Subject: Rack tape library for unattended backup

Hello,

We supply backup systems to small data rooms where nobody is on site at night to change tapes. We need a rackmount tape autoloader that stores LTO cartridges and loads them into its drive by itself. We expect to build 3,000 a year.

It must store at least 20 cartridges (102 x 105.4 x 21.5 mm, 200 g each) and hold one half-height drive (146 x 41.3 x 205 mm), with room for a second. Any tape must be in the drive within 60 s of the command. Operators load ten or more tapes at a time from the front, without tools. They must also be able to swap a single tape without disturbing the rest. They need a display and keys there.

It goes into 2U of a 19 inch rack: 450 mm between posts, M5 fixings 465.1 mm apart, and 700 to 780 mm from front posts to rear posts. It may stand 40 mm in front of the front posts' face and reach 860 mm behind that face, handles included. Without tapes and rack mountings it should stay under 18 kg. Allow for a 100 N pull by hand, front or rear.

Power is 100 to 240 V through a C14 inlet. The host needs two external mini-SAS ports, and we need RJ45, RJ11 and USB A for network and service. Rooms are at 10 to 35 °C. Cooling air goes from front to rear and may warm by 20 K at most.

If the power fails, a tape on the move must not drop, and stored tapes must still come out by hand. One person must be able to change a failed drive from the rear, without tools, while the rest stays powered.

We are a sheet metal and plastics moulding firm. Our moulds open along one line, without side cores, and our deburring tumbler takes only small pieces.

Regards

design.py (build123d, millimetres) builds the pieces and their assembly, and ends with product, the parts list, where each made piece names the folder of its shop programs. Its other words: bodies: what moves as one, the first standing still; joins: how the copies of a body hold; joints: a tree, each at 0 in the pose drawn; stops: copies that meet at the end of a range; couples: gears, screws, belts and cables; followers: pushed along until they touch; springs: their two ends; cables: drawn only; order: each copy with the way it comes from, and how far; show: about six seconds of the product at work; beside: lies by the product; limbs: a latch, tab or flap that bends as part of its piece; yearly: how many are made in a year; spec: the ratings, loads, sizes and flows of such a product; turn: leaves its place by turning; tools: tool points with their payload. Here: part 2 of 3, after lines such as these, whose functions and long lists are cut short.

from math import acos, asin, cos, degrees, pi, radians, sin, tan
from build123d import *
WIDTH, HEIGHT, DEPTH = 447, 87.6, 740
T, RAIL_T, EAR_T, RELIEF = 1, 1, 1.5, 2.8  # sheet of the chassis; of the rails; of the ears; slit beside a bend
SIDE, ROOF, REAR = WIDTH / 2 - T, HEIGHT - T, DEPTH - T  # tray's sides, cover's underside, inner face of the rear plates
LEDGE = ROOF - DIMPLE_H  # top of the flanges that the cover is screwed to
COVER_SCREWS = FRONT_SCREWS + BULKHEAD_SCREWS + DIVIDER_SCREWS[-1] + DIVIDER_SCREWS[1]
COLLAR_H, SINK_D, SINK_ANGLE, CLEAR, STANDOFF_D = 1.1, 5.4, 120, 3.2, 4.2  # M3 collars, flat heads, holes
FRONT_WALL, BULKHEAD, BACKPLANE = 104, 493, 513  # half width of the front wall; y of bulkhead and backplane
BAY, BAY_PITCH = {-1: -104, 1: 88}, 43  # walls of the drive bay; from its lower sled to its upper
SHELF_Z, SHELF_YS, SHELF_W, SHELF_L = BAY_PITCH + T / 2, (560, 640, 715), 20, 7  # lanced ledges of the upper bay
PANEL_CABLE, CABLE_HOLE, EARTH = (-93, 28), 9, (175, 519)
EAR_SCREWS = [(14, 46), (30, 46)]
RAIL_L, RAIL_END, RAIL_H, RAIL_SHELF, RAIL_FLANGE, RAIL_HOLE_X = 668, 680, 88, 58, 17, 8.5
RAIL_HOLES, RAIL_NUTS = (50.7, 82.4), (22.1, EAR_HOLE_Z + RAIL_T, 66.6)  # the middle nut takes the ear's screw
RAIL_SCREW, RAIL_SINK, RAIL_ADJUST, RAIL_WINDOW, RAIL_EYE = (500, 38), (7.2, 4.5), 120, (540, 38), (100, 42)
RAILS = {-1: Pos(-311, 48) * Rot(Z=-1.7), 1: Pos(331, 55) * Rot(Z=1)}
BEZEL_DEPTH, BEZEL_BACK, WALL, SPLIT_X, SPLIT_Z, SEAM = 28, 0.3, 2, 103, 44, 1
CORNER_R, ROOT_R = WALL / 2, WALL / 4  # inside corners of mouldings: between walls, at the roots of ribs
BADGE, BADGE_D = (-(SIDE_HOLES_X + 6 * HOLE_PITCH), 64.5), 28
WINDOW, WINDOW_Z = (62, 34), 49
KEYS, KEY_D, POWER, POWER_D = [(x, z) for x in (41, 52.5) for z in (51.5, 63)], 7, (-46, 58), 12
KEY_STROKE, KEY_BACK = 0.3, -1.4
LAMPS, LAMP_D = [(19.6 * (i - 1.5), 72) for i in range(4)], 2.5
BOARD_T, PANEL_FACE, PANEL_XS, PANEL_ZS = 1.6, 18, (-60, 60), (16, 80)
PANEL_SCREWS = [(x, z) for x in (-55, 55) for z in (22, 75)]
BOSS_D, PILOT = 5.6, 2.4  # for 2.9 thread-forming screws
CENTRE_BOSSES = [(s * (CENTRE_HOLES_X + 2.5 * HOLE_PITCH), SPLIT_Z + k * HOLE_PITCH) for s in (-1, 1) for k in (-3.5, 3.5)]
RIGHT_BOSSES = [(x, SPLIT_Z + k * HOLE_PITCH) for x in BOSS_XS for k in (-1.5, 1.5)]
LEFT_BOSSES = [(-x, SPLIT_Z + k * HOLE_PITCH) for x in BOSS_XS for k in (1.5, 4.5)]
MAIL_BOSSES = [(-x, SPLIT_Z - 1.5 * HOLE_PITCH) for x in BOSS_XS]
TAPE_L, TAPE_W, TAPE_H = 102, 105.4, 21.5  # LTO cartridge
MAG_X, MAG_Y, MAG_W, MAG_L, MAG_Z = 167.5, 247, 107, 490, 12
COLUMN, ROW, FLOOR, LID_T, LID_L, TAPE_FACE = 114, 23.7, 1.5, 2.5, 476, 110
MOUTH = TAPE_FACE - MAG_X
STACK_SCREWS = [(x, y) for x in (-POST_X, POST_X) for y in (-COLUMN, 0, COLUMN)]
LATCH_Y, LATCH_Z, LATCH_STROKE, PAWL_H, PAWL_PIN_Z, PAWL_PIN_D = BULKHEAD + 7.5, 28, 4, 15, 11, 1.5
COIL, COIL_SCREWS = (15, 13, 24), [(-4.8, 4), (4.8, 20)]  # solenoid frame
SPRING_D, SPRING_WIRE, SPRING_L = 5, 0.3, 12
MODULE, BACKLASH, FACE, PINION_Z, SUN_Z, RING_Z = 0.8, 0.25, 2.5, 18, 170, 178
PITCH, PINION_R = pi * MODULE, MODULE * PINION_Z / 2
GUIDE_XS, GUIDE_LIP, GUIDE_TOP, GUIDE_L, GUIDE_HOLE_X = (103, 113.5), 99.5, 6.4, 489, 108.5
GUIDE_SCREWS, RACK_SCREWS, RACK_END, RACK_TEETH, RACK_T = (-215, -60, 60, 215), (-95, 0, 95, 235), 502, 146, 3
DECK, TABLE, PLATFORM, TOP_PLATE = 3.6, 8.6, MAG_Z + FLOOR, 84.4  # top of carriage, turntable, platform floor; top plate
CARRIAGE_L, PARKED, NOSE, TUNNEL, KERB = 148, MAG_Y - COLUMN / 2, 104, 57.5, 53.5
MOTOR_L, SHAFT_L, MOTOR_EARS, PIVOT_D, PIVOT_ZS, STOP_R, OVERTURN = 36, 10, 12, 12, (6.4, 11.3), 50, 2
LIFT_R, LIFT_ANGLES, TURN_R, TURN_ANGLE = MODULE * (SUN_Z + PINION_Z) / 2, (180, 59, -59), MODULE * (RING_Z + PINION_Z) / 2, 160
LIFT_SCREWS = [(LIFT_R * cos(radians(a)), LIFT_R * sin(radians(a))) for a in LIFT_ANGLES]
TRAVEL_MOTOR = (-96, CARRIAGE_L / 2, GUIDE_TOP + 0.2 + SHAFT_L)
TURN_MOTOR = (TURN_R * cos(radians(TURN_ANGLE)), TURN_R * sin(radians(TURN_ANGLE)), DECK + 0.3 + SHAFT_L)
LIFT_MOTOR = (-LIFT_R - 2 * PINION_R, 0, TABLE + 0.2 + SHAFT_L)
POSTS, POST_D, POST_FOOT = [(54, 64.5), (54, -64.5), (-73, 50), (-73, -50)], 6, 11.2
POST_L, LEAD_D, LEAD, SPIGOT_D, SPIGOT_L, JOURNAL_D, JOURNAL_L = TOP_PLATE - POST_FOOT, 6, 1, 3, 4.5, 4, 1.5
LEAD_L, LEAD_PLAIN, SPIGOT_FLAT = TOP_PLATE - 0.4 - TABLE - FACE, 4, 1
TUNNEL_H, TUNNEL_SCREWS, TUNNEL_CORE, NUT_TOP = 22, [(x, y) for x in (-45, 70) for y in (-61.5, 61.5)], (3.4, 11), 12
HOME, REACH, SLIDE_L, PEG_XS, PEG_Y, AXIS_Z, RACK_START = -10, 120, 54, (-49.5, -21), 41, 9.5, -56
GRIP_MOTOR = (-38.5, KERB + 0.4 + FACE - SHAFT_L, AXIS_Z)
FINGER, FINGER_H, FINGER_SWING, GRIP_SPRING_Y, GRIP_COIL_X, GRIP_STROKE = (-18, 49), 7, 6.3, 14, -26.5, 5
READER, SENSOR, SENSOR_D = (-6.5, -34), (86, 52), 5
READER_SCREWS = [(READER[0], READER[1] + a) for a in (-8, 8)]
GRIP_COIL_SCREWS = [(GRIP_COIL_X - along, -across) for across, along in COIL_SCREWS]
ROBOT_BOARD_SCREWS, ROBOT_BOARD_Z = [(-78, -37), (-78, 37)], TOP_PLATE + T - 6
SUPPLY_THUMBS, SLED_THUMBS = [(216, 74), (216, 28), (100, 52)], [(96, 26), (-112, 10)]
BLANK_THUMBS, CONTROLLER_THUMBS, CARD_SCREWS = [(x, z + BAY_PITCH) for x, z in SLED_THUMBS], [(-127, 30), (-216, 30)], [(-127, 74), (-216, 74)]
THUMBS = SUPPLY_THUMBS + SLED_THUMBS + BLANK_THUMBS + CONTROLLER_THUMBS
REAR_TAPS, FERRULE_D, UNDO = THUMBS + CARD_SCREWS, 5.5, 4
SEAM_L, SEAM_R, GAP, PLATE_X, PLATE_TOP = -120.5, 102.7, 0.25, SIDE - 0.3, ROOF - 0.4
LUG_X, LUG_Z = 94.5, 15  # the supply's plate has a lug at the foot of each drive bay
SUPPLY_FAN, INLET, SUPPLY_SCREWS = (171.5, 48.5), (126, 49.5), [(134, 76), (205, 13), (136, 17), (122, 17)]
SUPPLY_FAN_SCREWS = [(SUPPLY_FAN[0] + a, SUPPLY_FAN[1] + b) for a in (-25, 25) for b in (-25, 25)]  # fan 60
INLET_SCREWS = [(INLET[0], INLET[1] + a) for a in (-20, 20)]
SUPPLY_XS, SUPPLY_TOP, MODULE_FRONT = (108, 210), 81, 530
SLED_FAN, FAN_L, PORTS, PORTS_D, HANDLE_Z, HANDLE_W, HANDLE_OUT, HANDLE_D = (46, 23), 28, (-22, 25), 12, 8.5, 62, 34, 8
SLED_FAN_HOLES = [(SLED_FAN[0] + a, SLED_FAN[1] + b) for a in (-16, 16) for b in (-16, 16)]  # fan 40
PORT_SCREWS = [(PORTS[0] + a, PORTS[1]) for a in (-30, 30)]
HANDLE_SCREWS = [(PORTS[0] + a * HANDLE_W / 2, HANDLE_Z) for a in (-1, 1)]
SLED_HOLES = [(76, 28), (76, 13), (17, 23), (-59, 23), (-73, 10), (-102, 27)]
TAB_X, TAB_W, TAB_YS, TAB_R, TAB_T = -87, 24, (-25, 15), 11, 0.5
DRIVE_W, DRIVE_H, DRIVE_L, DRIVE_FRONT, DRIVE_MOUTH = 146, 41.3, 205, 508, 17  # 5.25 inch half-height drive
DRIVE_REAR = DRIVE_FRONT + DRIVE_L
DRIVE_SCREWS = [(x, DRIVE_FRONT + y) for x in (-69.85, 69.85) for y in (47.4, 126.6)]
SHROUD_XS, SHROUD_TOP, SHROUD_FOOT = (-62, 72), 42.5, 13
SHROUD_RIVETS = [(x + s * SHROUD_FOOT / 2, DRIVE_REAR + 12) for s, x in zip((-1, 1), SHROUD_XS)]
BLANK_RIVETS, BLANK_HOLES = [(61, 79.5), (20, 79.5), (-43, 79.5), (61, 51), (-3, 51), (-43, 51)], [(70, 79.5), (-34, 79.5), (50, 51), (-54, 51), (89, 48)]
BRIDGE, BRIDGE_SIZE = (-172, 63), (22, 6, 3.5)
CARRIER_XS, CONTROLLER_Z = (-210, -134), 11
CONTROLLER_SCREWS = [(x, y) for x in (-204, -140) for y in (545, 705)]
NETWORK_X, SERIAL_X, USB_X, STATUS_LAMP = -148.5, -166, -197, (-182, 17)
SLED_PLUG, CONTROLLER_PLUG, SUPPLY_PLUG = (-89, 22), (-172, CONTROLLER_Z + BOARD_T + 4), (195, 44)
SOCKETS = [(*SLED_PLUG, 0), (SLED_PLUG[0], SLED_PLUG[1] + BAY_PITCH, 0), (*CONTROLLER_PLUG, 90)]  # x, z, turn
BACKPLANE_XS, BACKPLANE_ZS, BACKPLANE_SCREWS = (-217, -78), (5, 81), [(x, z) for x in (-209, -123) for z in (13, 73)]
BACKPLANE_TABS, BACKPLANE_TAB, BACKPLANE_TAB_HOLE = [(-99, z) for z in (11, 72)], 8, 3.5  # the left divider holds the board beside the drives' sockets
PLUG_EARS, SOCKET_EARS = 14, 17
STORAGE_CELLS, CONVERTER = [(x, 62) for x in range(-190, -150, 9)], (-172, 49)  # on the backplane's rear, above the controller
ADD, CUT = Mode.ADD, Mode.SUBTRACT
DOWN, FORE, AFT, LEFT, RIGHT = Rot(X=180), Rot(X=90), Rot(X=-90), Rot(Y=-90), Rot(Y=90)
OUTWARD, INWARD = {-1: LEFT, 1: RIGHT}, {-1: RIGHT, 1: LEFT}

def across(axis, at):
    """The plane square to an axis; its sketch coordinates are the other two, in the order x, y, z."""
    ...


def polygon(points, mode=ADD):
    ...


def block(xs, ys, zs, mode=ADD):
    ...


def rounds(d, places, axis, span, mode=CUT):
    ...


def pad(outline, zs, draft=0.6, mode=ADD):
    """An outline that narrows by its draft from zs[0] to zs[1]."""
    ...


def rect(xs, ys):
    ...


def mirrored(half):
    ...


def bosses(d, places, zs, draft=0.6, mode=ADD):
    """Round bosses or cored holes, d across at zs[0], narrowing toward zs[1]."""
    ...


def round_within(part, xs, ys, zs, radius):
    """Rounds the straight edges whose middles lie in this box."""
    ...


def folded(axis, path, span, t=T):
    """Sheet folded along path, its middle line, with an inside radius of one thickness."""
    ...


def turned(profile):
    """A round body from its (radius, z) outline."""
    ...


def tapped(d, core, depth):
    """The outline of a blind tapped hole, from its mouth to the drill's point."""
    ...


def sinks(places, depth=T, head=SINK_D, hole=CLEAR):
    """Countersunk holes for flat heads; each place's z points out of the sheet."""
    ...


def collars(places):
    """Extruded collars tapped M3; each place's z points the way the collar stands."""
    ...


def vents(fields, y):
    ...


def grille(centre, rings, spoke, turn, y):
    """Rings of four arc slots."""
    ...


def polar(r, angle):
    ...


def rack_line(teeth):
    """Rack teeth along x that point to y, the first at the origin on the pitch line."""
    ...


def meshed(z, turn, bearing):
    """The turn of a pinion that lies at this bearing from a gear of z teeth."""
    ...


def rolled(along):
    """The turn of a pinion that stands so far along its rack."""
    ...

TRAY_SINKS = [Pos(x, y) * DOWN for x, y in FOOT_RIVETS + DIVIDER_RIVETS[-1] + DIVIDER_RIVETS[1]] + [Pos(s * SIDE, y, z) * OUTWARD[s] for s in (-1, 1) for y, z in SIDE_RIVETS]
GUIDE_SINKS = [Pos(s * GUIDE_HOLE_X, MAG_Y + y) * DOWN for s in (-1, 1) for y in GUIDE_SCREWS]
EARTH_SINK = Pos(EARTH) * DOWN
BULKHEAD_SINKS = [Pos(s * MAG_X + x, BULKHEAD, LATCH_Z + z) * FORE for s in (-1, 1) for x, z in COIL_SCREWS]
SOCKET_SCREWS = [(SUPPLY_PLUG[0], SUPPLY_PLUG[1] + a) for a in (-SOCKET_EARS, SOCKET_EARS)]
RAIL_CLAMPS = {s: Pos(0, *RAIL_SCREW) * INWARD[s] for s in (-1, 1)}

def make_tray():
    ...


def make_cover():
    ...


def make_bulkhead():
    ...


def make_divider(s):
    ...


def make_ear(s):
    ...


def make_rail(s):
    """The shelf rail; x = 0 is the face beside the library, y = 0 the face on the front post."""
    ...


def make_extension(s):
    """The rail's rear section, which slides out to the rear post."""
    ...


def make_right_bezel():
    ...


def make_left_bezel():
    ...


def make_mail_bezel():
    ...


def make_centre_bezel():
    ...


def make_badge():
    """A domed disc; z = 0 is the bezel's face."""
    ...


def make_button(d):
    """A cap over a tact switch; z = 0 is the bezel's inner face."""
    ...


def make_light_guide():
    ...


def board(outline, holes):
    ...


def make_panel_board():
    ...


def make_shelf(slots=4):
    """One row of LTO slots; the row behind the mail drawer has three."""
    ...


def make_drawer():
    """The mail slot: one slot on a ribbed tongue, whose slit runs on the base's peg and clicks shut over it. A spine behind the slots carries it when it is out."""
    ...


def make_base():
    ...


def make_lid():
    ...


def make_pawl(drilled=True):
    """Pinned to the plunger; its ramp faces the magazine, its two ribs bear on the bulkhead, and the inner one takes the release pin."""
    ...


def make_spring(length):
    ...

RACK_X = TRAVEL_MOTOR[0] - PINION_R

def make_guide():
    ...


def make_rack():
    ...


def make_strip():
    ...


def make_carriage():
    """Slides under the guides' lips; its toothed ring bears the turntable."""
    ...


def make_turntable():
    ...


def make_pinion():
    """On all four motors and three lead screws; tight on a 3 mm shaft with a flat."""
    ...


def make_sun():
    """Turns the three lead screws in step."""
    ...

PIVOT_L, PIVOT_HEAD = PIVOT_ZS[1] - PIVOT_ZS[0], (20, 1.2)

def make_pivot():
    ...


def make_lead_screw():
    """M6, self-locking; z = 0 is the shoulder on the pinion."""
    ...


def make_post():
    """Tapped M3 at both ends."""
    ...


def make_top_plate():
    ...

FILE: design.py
def make_platform():
    """The picker's tunnel, for an LTO cartridge; z = 0 is the floor that it slides on."""
    rear, front, outer = HOME - SLIDE_L - 0.3, 84, TUNNEL + WALL
    with BuildPart() as platform:
        with BuildSketch(across("z", -WALL)):
            polygon(mirrored([(NOSE, outer), (rear, outer)]))
            Circle(NOSE, mode=Mode.INTERSECT)
            polygon(rect((-LIFT_R, rear), (-4, 4)))
            Circle(PIVOT_HEAD[0] / 2 + 1, mode=CUT)
            with Locations((HOME + (REACH + sum(PEG_XS)) / 2, PEG_Y)):
                SlotOverall(REACH + PEG_XS[1] - PEG_XS[0] + 4, 4.3, mode=CUT)  # guides the slide's two pegs, in PTFE grease for plastics; its ends stop them
        extrude(amount=WALL)
        chamfer(platform.edges().group_by(Axis.Z)[-1].sort_by(Axis.X)[-1], 0.8)
        for s in (-1, 1):
            pad(rect((rear, front), (s * TUNNEL, s * outer)), (0, TUNNEL_H), 0.55)
        pad([(rear, -KERB), (front - 5, -KERB), (front, -KERB - 2), (front, -TUNNEL - 0.5), (rear, -TUNNEL - 0.5)], (0, 1.5), 0)
        with BuildSketch(across("y", KERB)):
            teeth = [(RACK_START + x, AXIS_Z - PINION_R + z) for x, z in rack_line(55)]
            polygon([*teeth, (teeth[-1][0], 0), (teeth[0][0], 0)])
        extrude(amount=KERB - TUNNEL - 0.5)
        pad(rect((-LIFT_R + 4.5, rear - 0.3), (-0.9, 0.9)), (0, NUT_TOP - 2))
        bosses(11.4, LIFT_SCREWS, (-WALL, NUT_TOP))
        bosses(11.4, POSTS[:2], (-WALL, NUT_TOP))
        bosses(6.6, TUNNEL_SCREWS, (-WALL, TUNNEL_H), 0.55)
        rounds(LEAD_D + 1, LIFT_SCREWS, "z", (NUT_TOP - 8, NUT_TOP))
        bosses(LEAD_D + 0.7, LIFT_SCREWS, (NUT_TOP, -WALL), mode=CUT)
        bosses(POST_D + 0.5, POSTS[:2], (NUT_TOP, -WALL), 0.55, CUT)
        bosses(PILOT, TUNNEL_SCREWS, (TUNNEL_H, TUNNEL_H - 9), 0.55, CUT)
        bosses(TUNNEL_CORE[0], TUNNEL_SCREWS, (-WALL, TUNNEL_CORE[1]), mode=CUT)
    return platform.part


def make_tunnel_top():
    with BuildPart() as top:
        with BuildSketch():
            polygon(mirrored([(-50, 46), (78, 46), (78, 66.5), (63, 66.5), (60, 59.5), (-35, 59.5), (-38, 66.5), (-52, 66.5), (-63, 55)]))
            fillet(vertices().group_by(Axis.X)[-1], 3)
        extrude(amount=T)
        sinks([Pos(x, y, T) for x, y in TUNNEL_SCREWS])
    return top.part


def make_slide():
    """Carries fingers, solenoid, reader and its own motor; x = 0 is the face that pushes the cartridge."""
    half, (x, y, z), pins = KERB - 0.3, GRIP_MOTOR, [(FINGER[0], s * FINGER[1]) for s in (-1, 1)]
    with BuildPart() as slide:
        block((-SLIDE_L, 0), (-half, half), (0, WALL))
        rounds(4, [(peg, PEG_Y) for peg in PEG_XS], "z", (-1.7, 0), ADD)
        pad(rect((-WALL, 0), (-50, 50)), (WALL, 19))
        for s in (-1, 1):
            pad(rect((-SLIDE_L, -23.2), (s * y - s * 0.08, s * (y + WALL + 0.08))), (0, TUNNEL_H - 0.3))
        round_within(slide, (1 - SLIDE_L, -WALL), (-50, 50), (WALL, WALL), CORNER_R)
        block((x - 6, x + 6), (9, y - 0.1), (0, WALL + CORNER_R), CUT)
        pad(rect((-WALL - 2, 1), (READER[1] - 11.6, READER[1] + 11.6)), (19, WALL), 1, CUT)  # the reader's window
        for s in (-1, 1):
            for side in (-1, 1):  # cradle of a finger's spring
                pad(rect((-6, -1), (s * GRIP_SPRING_Y + side * 2.7, s * GRIP_SPRING_Y + side * 4.1)), (WALL, 14))
            pad(rect((-8, -1), (s * GRIP_SPRING_Y - 0.7, s * GRIP_SPRING_Y + 0.7)), (WALL, z - SPRING_D / 2 - 0.1))
        for along in (-MOTOR_EARS, 0, MOTOR_EARS):
            pad(rect((x + along - 1.9, x + along + 1.9), (y - 1, y + 3)), (TUNNEL_H, z - 1.7), 1, CUT)
        bosses(7.6, pins, (WALL, z - FINGER_H / 2))
        bosses(5.9, pins, (z - FINGER_H / 2, z + FINGER_H / 2 + 0.2), 0.5)
        bosses(PILOT, pins, (z + FINGER_H / 2 + 0.2, WALL), mode=CUT)
        sinks([Pos(a, b) * DOWN for a, b in GRIP_COIL_SCREWS + READER_SCREWS], WALL)
    return slide.part


def make_finger():
    """A bell crank about z, the same either way up: the hook catches the cartridge's notch, the heel meets the solenoid."""
    x, y = FINGER
    outline = [(a - x, b - y) for a, b in ((x - 1.5, 0.8), (x + 1.5, 0.8), (x + 1.5, y), (x + 2, 52), (x + 7, 53.2), (8.5, 53.2), (8.5, 51), (9.5, 51), (14.5, 55.2), (14.5, 55.8), (x + 4, 55.8), (x - 1.5, 52.5))]
    with BuildPart() as finger:
        pad(outline, (0, FINGER_H / 2), 0.6)
        bosses(10, [(0, 0)], (0, FINGER_H / 2))
        mirror(about=Plane.XY)
        rounds(6.1, [(0, 0)], "z", (-FINGER_H, FINGER_H))
        rounds(3.8, [(GRIP_SPRING_Y - y, 0)], "x", (0, 3.5), ADD)
    return finger.part


ROBOT_BOARD_OUTLINE = mirrored([(-82, 8), (-67, 8), (-67, 44), (-90, 44), (-100, 22)])


def make_robot_board():
    return board(ROBOT_BOARD_OUTLINE, ROBOT_BOARD_SCREWS)


# ---------------------------------------------------------------- rear modules

BACKPLANE_OUTLINE = rect([-x for x in BACKPLANE_XS], BACKPLANE_ZS)  # seen from the rear
CONTROLLER_OUTLINE = rect((CARRIER_XS[0] + 1, CARRIER_XS[1] - 1), (MODULE_FRONT + 1, REAR - 0.5))
JACK_PEGS = [(3.2, NETWORK_X, 5.7, 10.5), (1.6, NETWORK_X, 7.75, 13.5), (3.2, SERIAL_X, 6, 9.5), (2.3, USB_X, 6.6, 9.9)]
SLED_COLLARS = [Pos(x, REAR, z) * FORE for x, z in SLED_FAN_HOLES + PORT_SCREWS]
SLED_SINKS, SHROUD_SINKS = ([Pos(x, y, T) * DOWN for x, y in places] for places in (DRIVE_SCREWS, SHROUD_RIVETS))
PLUG_SCREWS = [(SLED_PLUG[0], SLED_PLUG[1] + a) for a in (-PLUG_EARS, PLUG_EARS)]

def make_backplane():
    with BuildPart() as backplane:
        add(board(BACKPLANE_OUTLINE, [(-x, z) for x, z in BACKPLANE_SCREWS]))
        rounds(BACKPLANE_TAB_HOLE, [(-x, z) for x, z in BACKPLANE_TABS], "z", (0, BOARD_T))
    return backplane.part


def make_controller_board():
    with BuildPart() as controller:
        add(board(CONTROLLER_OUTLINE, CONTROLLER_SCREWS))
        for d, x, aside, inward in JACK_PEGS:
            rounds(d, [(x - aside, DEPTH - inward), (x + aside, DEPTH - inward)], "z", (0, BOARD_T))
    return controller.part

def make_supply_plate():
    with BuildPart() as plate:
        with BuildSketch(across("y", REAR)):
            left, upper = SEAM_R + GAP, LUG_Z + BAY_PITCH
            polygon([(PLATE_X, 0), (PLATE_X, PLATE_TOP), (left, PLATE_TOP), (left, upper), (LUG_X, upper), (LUG_X, SPLIT_Z + GAP), (left, SPLIT_Z + GAP), (left, LUG_Z), (LUG_X, LUG_Z), (LUG_X, 0)])
            with Locations(INLET):
                RectangleRounded(20.4, 28.4, 2, mode=CUT)
        extrude(amount=-T)
        grille(SUPPLY_FAN, [(24.5, 29.5), (15.5, 20.5)], 3, 45, REAR)
        rounds(4, [(SUPPLY_FAN[0] + a, SUPPLY_FAN[1] + b) for a in (-6, 6) for b in (-6, 6)], "y", (REAR, DEPTH))
        rounds(CLEAR, SUPPLY_FAN_SCREWS + SUPPLY_SCREWS + INLET_SCREWS, "y", (REAR, DEPTH))
        rounds(FERRULE_D, SUPPLY_THUMBS, "y", (REAR, DEPTH))
    return plate.part


def make_sled():
    """Fits either bay."""
    left, right, top, floor = BAY[-1] + 0.9, BAY[1] - 0.9, PLATE_TOP - BAY_PITCH, 1.5 * T
    with BuildPart() as sled:
        folded("y", [(left, SHELF_Z - 0.9), (left, floor), (right, floor), (right, SHELF_Z - 0.9)], (MODULE_FRONT + 5, REAR - 4.5))
        block((-DRIVE_W / 2 - 1, DRIVE_W / 2 + 1), (DRIVE_FRONT, MODULE_FRONT + 5), (T, 2 * T))
        folded("x", [(MODULE_FRONT + T / 2, 41), (MODULE_FRONT + T / 2, floor), (MODULE_FRONT + 10, floor)], (SLED_PLUG[0] - 10, SLED_PLUG[0] + 10))
        folded("x", [(REAR - 10, floor), (REAR + T / 2, floor), (REAR + T / 2, top)], (left + 2, right - 2))
        block((SEAM_L + GAP, SEAM_R - GAP), (REAR, DEPTH), (3.5, top))
        block((LUG_X - 2 * GAP, SEAM_R), (REAR, DEPTH), (0, LUG_Z + 2 * GAP), CUT)
        block((SEAM_L, TAB_X + TAB_W / 2 + 0.5), (REAR - 4.5, DEPTH), (0, 3.5), CUT)
        block((PORTS[0] - 24, PORTS[0] + 24), (REAR, DEPTH), (PORTS[1] - 7, PORTS[1] + 7), CUT)
        block((SLED_PLUG[0] - 3, SLED_PLUG[0] + 3), (MODULE_FRONT, MODULE_FRONT + T), (SLED_PLUG[1] - 9, SLED_PLUG[1] + 9), CUT)
        collars(SLED_COLLARS)
        sinks(SLED_SINKS + SHROUD_SINKS)
        for d, places in ((34, [SLED_FAN]), (FERRULE_D, SLED_THUMBS), (4.5, HANDLE_SCREWS), (CLEAR, SLED_HOLES)):
            rounds(d, places, "y", (REAR, DEPTH))
        rounds(CLEAR, PLUG_SCREWS, "y", (MODULE_FRONT, MODULE_FRONT + T))
    return sled.part


def make_shroud():
    """Joins the drive's rear to the fan, which so draws its air through the drive"""
    (left, right), foot = SHROUD_XS, 2.5 * T
    hat = [(left - SHROUD_FOOT, foot), (left, foot), (left, SHROUD_TOP), (right, SHROUD_TOP), (right, foot), (right + SHROUD_FOOT, foot)]
    with BuildPart() as shroud:
        folded("y", hat, (DRIVE_REAR + 0.3, REAR - 0.3))
        block((hat[0][0], hat[-1][0]), (REAR - 2, REAR), (0, 7), CUT)  # clears the sled's bend
        rounds(CLEAR, SHROUD_RIVETS, "z", (2 * T, 3 * T))
    return shroud.part


def make_fan_guard():
    (x, z), y = SLED_FAN, DEPTH + FAN_L
    with BuildPart() as guard:
        folded("z", [(x - 20, y + T / 2), (x + 21.5, y + T / 2), (x + 21.5, y - 20)], (z - 20, z + 20))
        fillet(guard.edges().filter_by(Axis.Y).group_by(Axis.X)[0], 3)
        grille(SLED_FAN, [(13.5, 18.5), (6.5, 11.5)], 2, 0, y)
        rounds(CLEAR, SLED_FAN_HOLES, "y", (y, y + T))
    return guard.part


def make_port_housing():
    (x, z), y = PORTS, DEPTH + PORTS_D
    with BuildPart() as housing:
        folded("x", [(DEPTH + 0.2, z - 10.5), (y + T / 2, z - 10.5), (y + T / 2, z + 10.5), (DEPTH + 0.2, z + 10.5)], (x - 35, x + 35))
        for a in (-12.5, 12.5):
            block((x + a - 10.5, x + a + 10.5), (y, y + T), (z - 4.7, z + 4.7), CUT)
        rounds(CLEAR, PORT_SCREWS, "y", (y, y + T))
    return housing.part


HANDLE_R, HANDLE_TAP = 12, 9


def make_handle():
    with BuildPart() as handle:
        with BuildLine():
            FilletPolyline((-HANDLE_W / 2, 0), (-HANDLE_W / 2, HANDLE_OUT), (HANDLE_W / 2, HANDLE_OUT), (HANDLE_W / 2, 0), radius=HANDLE_R)
        with BuildSketch(Plane.XZ):
            with Locations((-HANDLE_W / 2, 0)):
                Circle(HANDLE_D / 2)
        sweep()
        with Locations(*[Pos(X=s * HANDLE_W / 2) * AFT for s in (-1, 1)]):
            add(turned([(0, 0), *tapped(4, 3.3, HANDLE_TAP)]), mode=CUT)
    return handle.part


def make_pull_tab():
    with BuildPart() as tab:
        with BuildSketch():
            polygon(rect((-TAB_W / 2, TAB_W / 2), TAB_YS))
            fillet(vertices().group_by(Axis.Y)[-1], TAB_R)
        extrude(amount=TAB_T)
    return tab.part


def make_drive_blank():
    with BuildPart() as blank:
        block((SEAM_L + GAP, SEAM_R - GAP), (REAR, DEPTH), (SPLIT_Z + GAP, PLATE_TOP))
        block((LUG_X - 2 * GAP, SEAM_R), (REAR, DEPTH), (SPLIT_Z, LUG_Z + BAY_PITCH + 2 * GAP), CUT)
        block((-19, 1), (REAR, DEPTH), (ROOF - 5, ROOF), CUT)
        block((TAB_X - TAB_W / 2 - 0.5, TAB_X + TAB_W / 2 + 0.5), (REAR, DEPTH), (SPLIT_Z, SPLIT_Z + 2), CUT)
        rounds(FERRULE_D, BLANK_THUMBS, "y", (REAR, DEPTH))
        rounds(CLEAR, BLANK_RIVETS + BLANK_HOLES, "y", (REAR, DEPTH))
    return blank.part


def make_blank_channel():
    """Rides on the ledges of the upper bay"""
    low, high = SHELF_Z + T, ROOF - 0.8
    with BuildPart() as channel:
        folded("x", [(REAR - 35, low), (REAR - T / 2, low), (REAR - T / 2, high), (REAR - 35, high)], (BAY[-1] + 0.4, BAY[1] - 2.4))
        rounds(CLEAR, BLANK_RIVETS, "y", (REAR - T, REAR))
    return channel.part


def make_carrier():
    (left, right), z = CARRIER_XS, CONTROLLER_Z + BOARD_T
    with BuildPart() as carrier:
        folded("x", [(MODULE_FRONT, 1.5 * T), (REAR + T / 2, 1.5 * T), (REAR + T / 2, SPLIT_Z - GAP)], (left, right))
        block((-PLATE_X, SEAM_L - GAP), (REAR, DEPTH), (3.5, SPLIT_Z - GAP))
        for x, w, h in ((NETWORK_X, 16.4, 13.9), (SERIAL_X, 14, 12.4), (USB_X, 14.9, 7.4)):
            block((x - w / 2, x + w / 2), (REAR, DEPTH), (z - 0.2, z - 0.2 + h), CUT)
        rounds(FERRULE_D, CONTROLLER_THUMBS, "y", (REAR, DEPTH))
        rounds(CLEAR, [STATUS_LAMP, (-131, 21), (-128, 14), (-213, 21), (-210, 14)], "y", (REAR, DEPTH))
        rounds(STANDOFF_D, CONTROLLER_SCREWS, "z", (T, 2 * T))
    return carrier.part


def make_card_blank():
    (x, z), (length, w, h) = BRIDGE, BRIDGE_SIZE
    with BuildPart() as blank:
        block((-PLATE_X, SEAM_L - GAP), (REAR, DEPTH), (SPLIT_Z + GAP, PLATE_TOP))
        rounds(3.4, CARD_SCREWS, "y", (REAR, DEPTH))
        for y, mode in ((DEPTH, ADD), (REAR, CUT)):
            pad([(x - length / 2, y), (x + length / 2, y), (x + length / 2 - h, y + h), (x - length / 2 + h, y + h)], (z - w / 2, z + w / 2), 0, mode)
    return blank.part


# ---------------------------------------------------------------- bought parts

def make_screw(d, length, head, high):
    """A pan or button head; high = 0 gives a flat head of 120 degrees."""
    r = d / 2
    crown = [(r, 0), (head / 2, 0), (head / 2, 0.45 * high), (0.29 * head, high)] if high else [(r, (r - head / 2) / tan(radians(SINK_ANGLE / 2))), (head / 2, 0)]
    with BuildPart() as screw:
        add(turned([(0, -length), (r - 0.3, -length), (r, 0.3 - length), *crown, (0, high)]))
        for a, b in ((0.4 * d, 0.3), (0.3, 0.4 * d)):
            block((-a, a), (-b, b), (high - 1, high), CUT)
    return screw.part


def make_ring(bore, d, zs):
    return turned(rect((bore / 2, d / 2), zs))


def make_nut(d, flats, high):
    with BuildPart() as nut:
        with BuildSketch():
            RegularPolygon(flats / 2, 6, major_radius=False)
            Circle(d / 2, mode=CUT)
        extrude(amount=high)
    return nut.part


def make_flat_rivet():
    return turned([(0, 0), (SINK_D / 2, 0), (1.5, (1.5 - SINK_D / 2) / tan(radians(SINK_ANGLE / 2))), (1.5, -2 * T), (2.2, -2 * T), (1.8, -3.5), (0, -3.5)])


def make_rivet():
    return turned([(0, 1.8), (1.6, 1.3), (2.6, 0), (1.5, 0), (1.5, -2 * T), (2.6, -2 * T), (1.6, -3.3), (0, -3.8)])


def make_grommet():
    r = CABLE_HOLE / 2
    return turned([(3, -1), (r + 0.5, -1), (r + 0.5, 0), (r, 0), (r, T), (r + 1, T), (r + 1, T + 1), (3, T + 1)])


def make_ferrule():
    return turned([(1.6, -T), (FERRULE_D / 2 + 0.04, -T), (FERRULE_D / 2 + 0.04, 0), (4, 0), (4, 7), (1.25, 7), (1.25, UNDO - 0.5), (1.6, UNDO - 0.5)])


def make_thumbscrew():
    with BuildPart() as screw:
        add(turned([(0, -4.5), (1.5, -4.5), (1.5, -0.5), (1.15, -0.5), (1.15, 7), (4.2, 7), (4.2, 2), (4.9, 2), (4.9, 8), (5.3, 8), (5.3, 16), (3.4, 16), (3.4, 15), (2.8, 15), (2.4, 16), (0, 16)]))
        rounds(0.9, [polar(5.4, 22.5 * i) for i in range(16)], "z", (8, 16))
        for a, b in ((1.6, 0.35), (0.35, 1.6)):
            block((-a, a), (-b, b), (14.5, 16), CUT)
    return screw.part


def make_motor():
    with BuildPart() as motor:
        with BuildSketch():
            SlotCenterToCenter(2 * MOTOR_EARS, 6.4)
        extrude(amount=1)
        rounds(16, [(0, 0)], "z", (0, MOTOR_L), ADD)
        rounds(CLEAR, [(-MOTOR_EARS, 0), (MOTOR_EARS, 0)], "z", (0, 1))
        rounds(SPIGOT_D + 0.05, [(0, 0)], "z", (0, 8))
    return motor.part


def make_shaft():
    with BuildPart() as shaft:
        rounds(SPIGOT_D, [(0, 0)], "z", (-SHAFT_L, 8), ADD)
        block((SPIGOT_FLAT, 2), (-2, 2), (-SHAFT_L, -2), CUT)
    return shaft.part


def make_solenoid():
    """The plunger leaves at z = 0; the frame is screwed on by its -y side."""
    w, d, length = COIL
    with BuildPart() as solenoid:
        block((-w / 2, w / 2), (-d / 2, d / 2), (0, length))
        rounds(4.1, [(0, 0)], "z", (0, 16))
        rounds(3, COIL_SCREWS, "y", (-d / 2, 0))
    return solenoid.part


def make_latch_plunger():
    with BuildPart() as plunger:
        rounds(4, [(0, 0)], "z", (8 - LATCH_Z, 16 - LATCH_STROKE), ADD)
        rounds(PAWL_PIN_D + 0.1, [(0, T + PAWL_PIN_Z - LATCH_Z)], "x", (-2, 2))
    return plunger.part


def make_fan(size, thick, holes, hole):
    with BuildPart() as fan:
        with BuildSketch():
            RectangleRounded(size, size, 3)
            Circle(size / 2 - 1.5, mode=CUT)
            Circle(size / 4)
            with GridLocations(holes, holes, 2, 2):
                Circle(hole / 2, mode=CUT)
        extrude(amount=thick)
        with Locations((0, 0, thick / 2)), PolarLocations(0.36 * size, 5):
            Box(0.27 * size, 0.4 * size / 2, 1, rotation=(50, 0, 0))
    return fan.part


def plug_nose(x, z, upright=True):
    w, h = (3, 9) if upright else (9, 3)
    block((x - w, x + w), (MODULE_FRONT - 12, MODULE_FRONT - 5), (z - h, z + h))


def make_socket(ears=0):
    with BuildPart() as socket:
        block((-5.5, 5.5), (-11.5, 11.5), (0, 10))
        if ears:
            block((-5.5, 5.5), (-ears - 4, ears + 4), (0, BOARD_T))
            rounds(CLEAR, [(0, -ears), (0, ears)], "z", (0, BOARD_T))
        block((-3.1, 3.1), (-9.1, 9.1), (3, 10), CUT)
        pad(rect((-4.9, 4.9), (-10.9, 10.9)), (10, 8), 42, CUT)
    return socket.part


def make_sled_plug():
    x, z = SLED_PLUG
    with BuildPart() as plug:
        block((x - 5, x + 5), (MODULE_FRONT - 5, MODULE_FRONT), (z - 18, z + 18))
        plug_nose(x, z)
        rounds(3, PLUG_SCREWS, "y", (MODULE_FRONT - 5, MODULE_FRONT))
    return plug.part


def make_board_plug():
    x, z = CONTROLLER_PLUG
    with BuildPart() as plug:
        block((x - 11, x + 11), (MODULE_FRONT - 5, MODULE_FRONT + 9), (z - 4, z + 4))
        plug_nose(x, z, False)
    return plug.part


def make_supply():
    (left, right), (x, z) = SUPPLY_XS, SUPPLY_FAN
    with BuildPart() as supply:
        block((left, right), (MODULE_FRONT, REAR), (T, SUPPLY_TOP))
        block((left + 1, right - 1), (MODULE_FRONT + T, REAR - 26), (20, SUPPLY_TOP - 1), CUT)
        block((x - 30.5, x + 30.5), (REAR - 26, REAR), (z - 30.5, z + 30.5), CUT)
        block((INLET[0] - 11, INLET[0] + 11), (REAR - 26, REAR), (INLET[1] - 15, INLET[1] + 15), CUT)
        block((SUPPLY_PLUG[0] - 5, SUPPLY_PLUG[0] + 5), (MODULE_FRONT - 5, MODULE_FRONT), (SUPPLY_PLUG[1] - 11, SUPPLY_PLUG[1] + 11))
        plug_nose(*SUPPLY_PLUG)
        rounds(3, SUPPLY_SCREWS + INLET_SCREWS, "y", (REAR - 8, REAR))
        vents([(148, 50, 10, 8)], MODULE_FRONT)
    return supply.part


def make_inlet():
    """IEC C14, upright; z = 0 is the plate's outer face."""
    with BuildPart() as inlet:
        with BuildSketch():
            polygon(mirrored([(11, 14), (3, 24.5), (-3, 24.5), (-11, 14)]))
            fillet(vertices(), 3)
            with Locations((0, -20), (0, 20)):
                Circle(CLEAR / 2, mode=CUT)
        extrude(amount=3)
        with BuildSketch(across("z", -15)):
            RectangleRounded(20, 28, 2)
        extrude(amount=20)
        pad(mirrored([(8.15, 7.6), (3.6, 12.125), (-8.15, 12.125)]), (-13, 5), 0, CUT)
        for x, y, top in ((-2, -7, -1), (-2, 7, -1), (2, 0, 2)):
            block((x - 2, x + 2), (y - 1, y + 1), (-13, top))
    return inlet.part


def make_drive():
    with BuildPart() as drive:
        block((-DRIVE_W / 2, DRIVE_W / 2), (DRIVE_FRONT, DRIVE_REAR), (2 * T, 2 * T + DRIVE_H))
        block((-TAPE_W / 2 - 1, TAPE_W / 2 + 1), (DRIVE_FRONT, DRIVE_FRONT + TAPE_L + 6), (DRIVE_MOUTH - 0.5, DRIVE_MOUTH + TAPE_H + 1), CUT)
        rounds(3, DRIVE_SCREWS, "z", (2 * T, 9))
    return drive.part


def make_host_ports():
    (x, z), y = PORTS, DEPTH + PORTS_D
    with BuildPart() as ports:
        block((x - 34, x + 34), (DEPTH, y), (z - 8, z + 8))
        block((x - 23.5, x + 23.5), (DEPTH - 18, DEPTH), (z - 6.5, z + 6.5))
        for a in (-12.5, 12.5):
            block((x + a - 10.2, x + a + 10.2), (y, y + 3), (z - 4.4, z + 4.4))
            block((x + a - 9.7, x + a + 9.7), (y - 22, y + 3), (z - 3.9, z + 3.9), CUT)
        rounds(CLEAR, PORT_SCREWS, "y", (DEPTH, y))
    return ports.part


def make_jack(w, h, mouth):
    """A modular jack, latch down (RJ45: mouth 11.9); y = 0 is its face, z = 0 the board."""
    with BuildPart() as jack:
        block((-w / 2, w / 2), (-21, 0), (0, h))
        block((-mouth / 2, mouth / 2), (-10.8, 0), (4, 10.8), CUT)
        block((-3.15, 3.15), (-11, 0), (2.5, 4), CUT)
        block((-2.03, 2.03), (-2.4, 0), (1, 2.5), CUT)
        block((-3.15, 3.15), (-11, -2.4), (1, 2.5), CUT)
    return jack.part


def make_usb():
    with BuildPart() as usb:
        block((-7.25, 7.25), (-14, 0), (0, 7))
        block((-6.25, 6.25), (-9, 0), (1, 6.1), CUT)
        block((-5.5, 5.5), (-9, -0.5), (3.6, 5.4))
    return usb.part


def make_box(xs, ys, zs, holes=(), d=3, span=(0, 5)):
    with BuildPart() as box:
        block(xs, ys, zs)
        if holes:
            rounds(d, holes, "z", span)
    return box.part


def make_cartridge():
    """x = 0 is the label's face; notches for the gripper and for the slot's detent"""
    half = TAPE_W / 2
    with BuildPart() as cartridge:
        block((0, TAPE_L), (-half, half), (0, TAPE_H))
        chamfer(cartridge.edges().filter_by(Axis.Z).group_by(Axis.X)[-1], 2)
        for s in (-1, 1):
            block((6.8, 13.5), (s * half, s * (half - 2.5)), (0, 17), CUT)
            pad([(56.5, s * half), (58.7, s * (half - 1.5)), (60.3, s * (half - 1.5)), (62.5, s * half)], (0, 14), 0, CUT)
    return cartridge.part


# ---------------------------------------------------------------- places

MAGAZINE = {s: Pos(s * MAG_X, MAG_Y) for s in (-1, 1)}
SLOTS = {-1: MAGAZINE[-1] * Rot(Z=180), 1: MAGAZINE[1]}
LATCHES = [Pos(s * MAG_X, LATCH_Y) for s in (-1, 1)]
CARRIAGE = Pos(0, PARKED)
TURNTABLE = CARRIAGE * Rot(Z=180)  # facing the left magazine
PICKER = TURNTABLE * Pos(Z=PLATFORM)
SLIDE = PICKER * Pos(X=HOME)
LIFT_TURNS = [meshed(SUN_Z, 0, a) for a in LIFT_ANGLES]
LEAD_SCREWS = [TURNTABLE * Pos(x, y, TABLE + FACE) * Rot(Z=turn) for (x, y), turn in zip(LIFT_SCREWS, LIFT_TURNS)]

MOTORS = [CARRIAGE * Pos(TRAVEL_MOTOR) * Rot(Z=-90), TURNTABLE * Pos(TURN_MOTOR) * Rot(Z=90), SLIDE * Pos(GRIP_MOTOR) * FORE, TURNTABLE * Pos(LIFT_MOTOR) * Rot(Z=90)]
MOTOR_TURNS = [rolled(RACK_END - PARKED - TRAVEL_MOTOR[1]), meshed(RING_Z, -180, TURN_ANGLE) - 90, rolled(HOME + GRIP_MOTOR[0] - RACK_START), meshed(PINION_Z, LIFT_TURNS[0], 180) - 90]
SHAFTS = [place * Rot(Z=turn) for place, turn in zip(MOTORS, MOTOR_TURNS)]

FINGERS = [SLIDE * Pos(FINGER[0], s * FINGER[1], AXIS_Z) * Rot(X=90 - 90 * s) for s in (1, -1)]
GRIP_COIL = SLIDE * Pos(GRIP_COIL_X, 0, WALL + COIL[1] / 2) * LEFT * Rot(Z=-90)
GRIP_SPRINGS = [SLIDE * Pos(FINGER[0] + 1.5, s * GRIP_SPRING_Y, AXIS_Z) * RIGHT for s in (1, -1)]
GRIP_SPRING_L = -FINGER[0] - 1.5 - WALL
SWITCHES = [FORE * Pos(x, z, PANEL_FACE) for x, z in KEYS + [POWER]]
ON_REAR = lambda places, out=0: [Pos(x, DEPTH + out, z) * AFT for x, z in places]

if __name__ == "__main__":
    flat, flat_rivet, rivet = make_screw(3, 6, SINK_D, 0), make_flat_rivet(), make_rivet()
    pan = {length: make_screw(3, length, 5.6, 2.4) for length in (5, 6, 8, 10, 16, 35)}
    tapping, lock_nut = make_screw(2.9, 9.5, 5.5, 2.4), make_nut(3, 5.5, 2.4) + make_ring(3, 5, (2.4, 4))
    cover_screw, stack_screw, long_flat, button_m4 = make_screw(3, 5, 5.7, 1.65), make_screw(3, 80, SINK_D, 0), make_screw(3, 8, SINK_D, 0), make_screw(4, 8, 7.6, 2.2)
    pivot_screw = turned([(0, -10), (2, -10), (2, -2.48), (4.48, 0), (0, 0)])
    standoff = {length: make_ring(3, STANDOFF_D, (0, length)) for length in (6, 10, 20)}
    nut_m3, nut_m4, washer, insert, rail_screw = make_nut(3, 5.5, 2.4), make_nut(4, 7, 3.2), make_ring(3.2, 7, (0, 0.5)), make_ring(6, 7, (-8, 0)), make_screw(4, 8, RAIL_SINK[0], 0)
    clinch = turned([(2.5, -0.9), (3.2, -0.9), (3.2, 0), (4.35, 0), (4.35, 2), (2.5, 2)])
    ferrule, thumbscrew, motor, shaft, solenoid, socket = make_ferrule(), make_thumbscrew(), make_motor(), make_shaft(), make_solenoid(), make_socket()
    switch, switch_stem = make_box((-3, 3), (-3, 3), (0, 3.6), [(0, 0)], 3.6, (1.7, 3.6)), make_ring(0, 3.5, (1.7 + KEY_STROKE, 9.5))
    latch_plunger, pawl_pin = make_latch_plunger(), make_ring(0.9, PAWL_PIN_D + 0.08, (-4, 4))
    grip_plunger = turned([(0, 16), (2, 16), (2, 0), (3.5, 0), (3.5, GRIP_COIL_X - FINGER[0] + 1.5), (0, GRIP_COIL_X - FINGER[0] + 1.5)])
    shelf, base, lid, pawl, spring, guide, cartridge = make_shelf(), make_base(), make_lid(), make_pawl(), make_spring(SPRING_L), make_guide(), make_cartridge()
    key, light_guide, pinion, lead_screw, post, finger = make_button(KEY_D), make_light_guide(), make_pinion(), make_lead_screw(), make_post(), make_finger()
    finger_spring, storage_cell = make_spring(GRIP_SPRING_L), make_ring(0, 8, (0, 20))
    assembly = Compound(children=[
        Location() * make_tray(),  # Tray-1
        Location() * make_cover(),  # Cover-1
        *[Pos(x, y, LEDGE + T) * cover_screw for x, y in COVER_SCREWS],  # Cover screw
        Location() * make_bulkhead(),  # Bulkhead-1
        Location() * make_divider(-1),  # Left divider-1
        Location() * make_divider(1),  # Right divider-1
        *[place * flat_rivet for place in TRAY_SINKS],  # Chassis rivet
        Pos(PANEL_CABLE[0], 0, PANEL_CABLE[1]) * AFT * make_grommet(),  # Grommet-1
        EARTH_SINK * flat,  # Earth stud-1
        Pos(*EARTH, T) * make_ring(3.2, 6, (0, 0.5)),  # Earth washer-1
        Pos(*EARTH, T + 0.5) * nut_m3,  # Earth nut-1
        Location() * make_ear(-1),  # Left ear-1
        Location() * make_ear(1),  # Right ear-1
        *[Pos(s * (SIDE + EAR_T), y, z) * OUTWARD[s] * flat for s in (-1, 1) for y, z in EAR_SCREWS],  # Ear screw
        RAILS[-1] * make_rail(-1),  # Left rail-1
        RAILS[1] * make_rail(1),  # Right rail-1
        RAILS[-1] * make_extension(-1),  # Left extension-1
        RAILS[1] * make_extension(1),  # Right extension-1
        *[RAILS[s] * RAIL_CLAMPS[s] * rail_screw for s in (-1, 1)],  # Rail screw
        *[RAILS[s] * Pos(2 * s * RAIL_T, *RAIL_SCREW) * OUTWARD[s] * nut_m4 for s in (-1, 1)],  # Rail nut
        *[RAILS[s] * Pos(s * RAIL_HOLE_X, RAIL_T, z) * AFT * clinch for s in (-1, 1) for z in RAIL_NUTS],  # Post nut
        FORE * make_centre_bezel(),  # Centre bezel-1
        *[Pos(x, T, z) * AFT * tapping for x, z in CENTRE_BOSSES],  # Centre screw
        *[FORE * Pos(x, z, BEZEL_DEPTH - WALL) * key for x, z in KEYS],  # Key
        FORE * Pos(*POWER, BEZEL_DEPTH - WALL) * make_button(POWER_D),  # Power button-1
        *[FORE * Pos(x, z, BEZEL_DEPTH - WALL) * light_guide for x, z in LAMPS],  # Light guide
        FORE * Pos(Z=PANEL_FACE - BOARD_T) * make_panel_board(),  # Panel board-1
        FORE * Pos(0, WINDOW_Z, PANEL_FACE) * make_box((-36, 36), (-20, 20), (0, 5.9)),  # Display-1
        *[place * switch for place in SWITCHES],  # Switch
        *[place * switch_stem for place in SWITCHES],  # Switch stem
        *[FORE * Pos(x, z, PANEL_FACE - BOARD_T) * DOWN * tapping for x, z in PANEL_SCREWS],  # Panel screw
        FORE * make_left_bezel(),  # Left bezel-1
        FORE * Pos(*BADGE, BEZEL_DEPTH) * make_badge(),  # Badge-1
        FORE * make_mail_bezel(),  # Mail bezel-1
        FORE * make_right_bezel(),  # Right bezel-1
        *[Pos(x, MAG_Y - MAG_L / 2 + WALL - 0.2, z) * AFT * tapping for x, z in LEFT_BOSSES + RIGHT_BOSSES + MAIL_BOSSES],  # Bezel screw
        *[MAGAZINE[s] * base for s in (-1, 1)],  # Magazine base
        SLOTS[-1] * Pos(Z=MAG_Z) * make_shelf(3),  # Short shelf-1
        *[SLOTS[s] * Pos(Z=MAG_Z + row * ROW) * shelf for s, row in ((-1, 1), (-1, 2), (1, 0), (1, 1), (1, 2))],  # Shelf
        SLOTS[-1] * make_drawer(),  # Mail drawer-1
        *[MAGAZINE[s] * Pos(Z=MAG_Z + 3 * ROW) * lid for s in (-1, 1)],  # Magazine lid
        *[MAGAZINE[s] * Pos(x, y, MAG_Z + 3 * ROW + LID_T) * stack_screw for s in (-1, 1) for x, y in STACK_SCREWS],  # Stack screw
        *[place * Pos(Z=LATCH_Z) * solenoid for place in LATCHES],  # Latch solenoid
        *[place * Pos(Z=LATCH_Z) * latch_plunger for place in LATCHES],  # Latch plunger
        *[place * Pos(Z=T) * pawl for place in LATCHES],  # Pawl
        *[place * Pos(Z=T + PAWL_PIN_Z) * RIGHT * pawl_pin for place in LATCHES],  # Pawl pin
        *[place * Pos(Z=T + PAWL_H) * spring for place in LATCHES],  # Latch spring
        *[place * flat for place in BULKHEAD_SINKS],  # Latch screw
        *[Pos(s * GUIDE_HOLE_X, MAG_Y) * Rot(Z=90 - 90 * s) * guide for s in (-1, 1)],  # Guide
        *[place * flat for place in GUIDE_SINKS],  # Guide screw
        Pos(RACK_X, RACK_END, GUIDE_TOP) * Rot(Z=-90) * make_rack(),  # Toothed rack-1
        *[Pos(-GUIDE_HOLE_X, MAG_Y + y, GUIDE_TOP + RACK_T) * long_flat for y in RACK_SCREWS],  # Rack screw
        Pos(SENSOR[0], MAG_Y + SENSOR[1], T) * make_strip(),  # Marker strip-1
        CARRIAGE * make_carriage(),  # Carriage-1
        CARRIAGE * Pos(Z=PIVOT_ZS[0]) * make_pivot(),  # Pivot-1
        CARRIAGE * Pos(Z=DECK - WALL + 0.22) * DOWN * pivot_screw,  # Pivot screw-1
        CARRIAGE * Pos(*SENSOR, DECK) * turned([(0, -1.6), (SENSOR_D / 2 - 0.03, -1.6), (SENSOR_D / 2 - 0.03, 0), (3.5, 0), (3.5, 1), (0, 1)]),  # Marker sensor-1
        TURNTABLE * make_turntable(),  # Turntable-1
        TURNTABLE * Pos(Z=TABLE) * make_sun(),  # Sun gear-1
        *[place * motor for place in MOTORS[:3]],  # Motor
        *[place * shaft for place in SHAFTS[:3]],  # Motor shaft
        MOTORS[3] * motor,  # Lift motor-1
        SHAFTS[3] * shaft,  # Lift shaft-1
        *[place * Pos(Z=-SHAFT_L) * pinion for place in SHAFTS],  # Pinion
        *[place * DOWN * pinion for place in LEAD_SCREWS],  # Pinion
        *[place * lead_screw for place in LEAD_SCREWS],  # Lead screw
        *[place * Pos(s * MOTOR_EARS, 0, 1) * pan[8] for place in MOTORS[:2] + MOTORS[3:] for s in (-1, 1)],  # Motor screw
        *[MOTORS[2] * Pos(s * MOTOR_EARS, 0, -WALL) * DOWN * pan[8] for s in (-1, 1)],  # Grip motor screw
        *[MOTORS[2] * Pos(s * MOTOR_EARS, 0, 1) * Rot(Z=90) * lock_nut for s in (-1, 1)],  # Grip motor nut
        *[TURNTABLE * Pos(x, y, POST_FOOT) * post for x, y in POSTS],  # Post
        *[TURNTABLE * Pos(x, y, TABLE - WALL) * DOWN * pan[10] for x, y in POSTS],  # Post screw
        TURNTABLE * Pos(Z=TOP_PLATE) * make_top_plate(),  # Top plate-1
        *[TURNTABLE * Pos(x, y, TOP_PLATE + T) * flat for x, y in POSTS],  # Plate screw
        *[TURNTABLE * Pos(x, y, TOP_PLATE + T) * DOWN * standoff[6] for x, y in ROBOT_BOARD_SCREWS],  # Robot standoff
        TURNTABLE * Pos(Z=ROBOT_BOARD_Z) * DOWN * make_robot_board(),  # Robot board-1
        *[TURNTABLE * Pos(x, y, ROBOT_BOARD_Z - BOARD_T) * DOWN * pan[6] for x, y in ROBOT_BOARD_SCREWS],  # Robot board screw
        PICKER * make_platform(),  # Platform-1
        *[PICKER * Pos(x, y, NUT_TOP) * insert for x, y in LIFT_SCREWS],  # Lift nut
        PICKER * Pos(Z=TUNNEL_H) * make_tunnel_top(),  # Tunnel top-1
        *[PICKER * Pos(x, y, TUNNEL_H + T) * long_flat for x, y in TUNNEL_SCREWS],  # Tunnel screw
        SLIDE * make_slide(),  # Gripper slide-1
        *[place * finger for place in FINGERS],  # Finger
        *[SLIDE * Pos(FINGER[0], s * FINGER[1], AXIS_Z + FINGER_H / 2 + 0.2) * washer for s in (1, -1)],  # Finger washer
        *[SLIDE * Pos(FINGER[0], s * FINGER[1], AXIS_Z + FINGER_H / 2 + 0.7) * tapping for s in (1, -1)],  # Finger screw
        *[place * finger_spring for place in GRIP_SPRINGS],  # Finger spring
        GRIP_COIL * solenoid,  # Grip solenoid-1
        GRIP_COIL * grip_plunger,  # Grip plunger-1
        SLIDE * Pos(*READER, WALL) * make_box((-5.8, 5.8), (-11, 11), (0, 11), [(0, -8), (0, 8)]),  # Barcode reader-1
        *[SLIDE * Pos(x, y) * DOWN * flat for x, y in GRIP_COIL_SCREWS + READER_SCREWS],  # Slide screw
        SLIDE * cartridge,  # Cartridge-1
        *[SLOTS[1] * Pos(MOUTH, COLUMN * (column - 1.5), PLATFORM + row * ROW) * cartridge for column, row in ((0, 0), (1, 1), (0, 2))],  # Cartridge
        *[Pos(x, BULKHEAD, z) * AFT * standoff[20] for x, z in BACKPLANE_SCREWS + SOCKET_SCREWS],  # Bulkhead standoff
        Pos(Y=BACKPLANE) * AFT * Rot(Z=180) * make_backplane(),  # Backplane-1
        *[Pos(x, BACKPLANE + BOARD_T, z) * AFT * Rot(Z=turn) * socket for x, z, turn in SOCKETS],  # Bay socket
        *[Pos(x, BACKPLANE + BOARD_T, z) * AFT * storage_cell for x, z in STORAGE_CELLS],  # Storage cell
        Pos(CONVERTER[0], BACKPLANE + BOARD_T, CONVERTER[1]) * AFT * make_box((-16.5, 16.5), (-6.75, 6.75), (0, 8.3)),  # Converter-1
        Pos(SUPPLY_PLUG[0], BACKPLANE, SUPPLY_PLUG[1]) * AFT * make_socket(SOCKET_EARS),  # Supply socket-1
        *[Pos(x, BACKPLANE + BOARD_T, z) * AFT * pan[6] for x, z in BACKPLANE_SCREWS + SOCKET_SCREWS],  # Backplane screw
        *[Pos(x, BACKPLANE, z) * FORE * pan[6] for x, z in BACKPLANE_TABS],  # Backplane screw
        Location() * make_supply(),  # Power supply-1
        Location() * make_supply_plate(),  # Supply plate-1
        Pos(SUPPLY_FAN[0], REAR, SUPPLY_FAN[1]) * FORE * make_fan(60, 25, 50, 3),  # Supply fan-1
        Pos(INLET[0], DEPTH, INLET[1]) * AFT * Rot(Z=180) * make_inlet(),  # Mains inlet-1
        *[place * pan[6] for place in ON_REAR(SUPPLY_FAN_SCREWS + SUPPLY_SCREWS)],  # Supply screw
        *[place * pan[10] for place in ON_REAR(INLET_SCREWS, 3)],  # Inlet screw
        Location() * make_sled(),  # Sled-1
        Location() * make_drive(),  # Tape drive-1
        *[place * flat for place in SLED_SINKS],  # Drive screw
        Location() * make_shroud(),  # Shroud-1
        *[place * flat_rivet for place in SHROUD_SINKS],  # Shroud rivet
        Location() * make_sled_plug(),  # Sled plug-1
        *[Pos(x, MODULE_FRONT + T, z) * AFT * pan[5] for x, z in PLUG_SCREWS],  # Plug screw
        Pos(SLED_FAN[0], DEPTH, SLED_FAN[1]) * AFT * make_fan(40, FAN_L, 32, 3.4),  # Sled fan-1
        Location() * make_fan_guard(),  # Fan guard-1

        *[place * pan[35] for place in ON_REAR(SLED_FAN_HOLES[::3], FAN_L + T)],  # Fan screw
        Location() * make_host_ports(),  # Host ports-1
        Location() * make_port_housing(),  # Port housing-1
        *[place * pan[16] for place in ON_REAR(PORT_SCREWS, PORTS_D + T)],  # Port screw
        Pos(PORTS[0], DEPTH, HANDLE_Z) * make_handle(),  # Handle-1
        *[Pos(x, REAR, z) * FORE * button_m4 for x, z in HANDLE_SCREWS],  # Handle screw
        Pos(TAB_X, DEPTH, 2 * T) * make_pull_tab(),  # Pull tab-1
        Location() * make_drive_blank(),  # Drive blank-1
        Location() * make_blank_channel(),  # Blank channel-1
        *[place * rivet for place in ON_REAR(BLANK_RIVETS)],  # Blank rivet
        Location() * make_carrier(),  # Controller carrier-1
        *[Pos(x, y, T) * standoff[10] for x, y in CONTROLLER_SCREWS],  # Carrier standoff

        Pos(Z=CONTROLLER_Z) * make_controller_board(),  # Controller board-1
        *[Pos(x, y, CONTROLLER_Z + BOARD_T) * pan[6] for x, y in CONTROLLER_SCREWS],  # Controller screw
        Location() * make_board_plug(),  # Controller plug-1
        Pos(NETWORK_X, DEPTH + 0.5, CONTROLLER_Z + BOARD_T) * make_jack(16, 13.5, 11.9),  # Network jack-1
        Pos(SERIAL_X, DEPTH + 0.5, CONTROLLER_Z + BOARD_T) * make_jack(13.6, 12, 9.9),  # Serial jack-1
        Pos(USB_X, DEPTH + 0.5, CONTROLLER_Z + BOARD_T) * make_usb(),  # USB socket-1
        Location() * make_card_blank(),  # Card blank-1
        *[place * pan[6] for place in ON_REAR(CARD_SCREWS)],  # Card screw
        *[place * ferrule for place in ON_REAR(THUMBS)],  # Ferrule
        *[place * thumbscrew for place in ON_REAR(THUMBS)],  # Thumbscrew
    ])

# ---------------------------------------------------------------- product


def made(material, finish, *names, **more):
    return {name: {"folder": name.lower().replace(" ", "_"), "material": material, "finish": finish, **more} for name in names}


def bought(what, *names, **more):
    return {name: {"bought": what, **more} for name in names}


def thread(d, pitch, start, end, male=True):
    return {"male": male, "d": d, "pitch": pitch, "from": list(start), "to": list(end)}


def taps(places, axis, span):
    at = {"y": lambda p, t: (p[0], t, p[1]), "z": lambda p, t: (*p, t)}[axis]
    return [thread(3, 0.5, at(p, span[0]), at(p, span[1]), False) for p in places]


def each(name, *numbers):
    """Copies 1 to n, or first to last."""
    return [f"{name}-{i}" for i in range(numbers[0] if len(numbers) > 1 else 1, numbers[-1] + 1)]
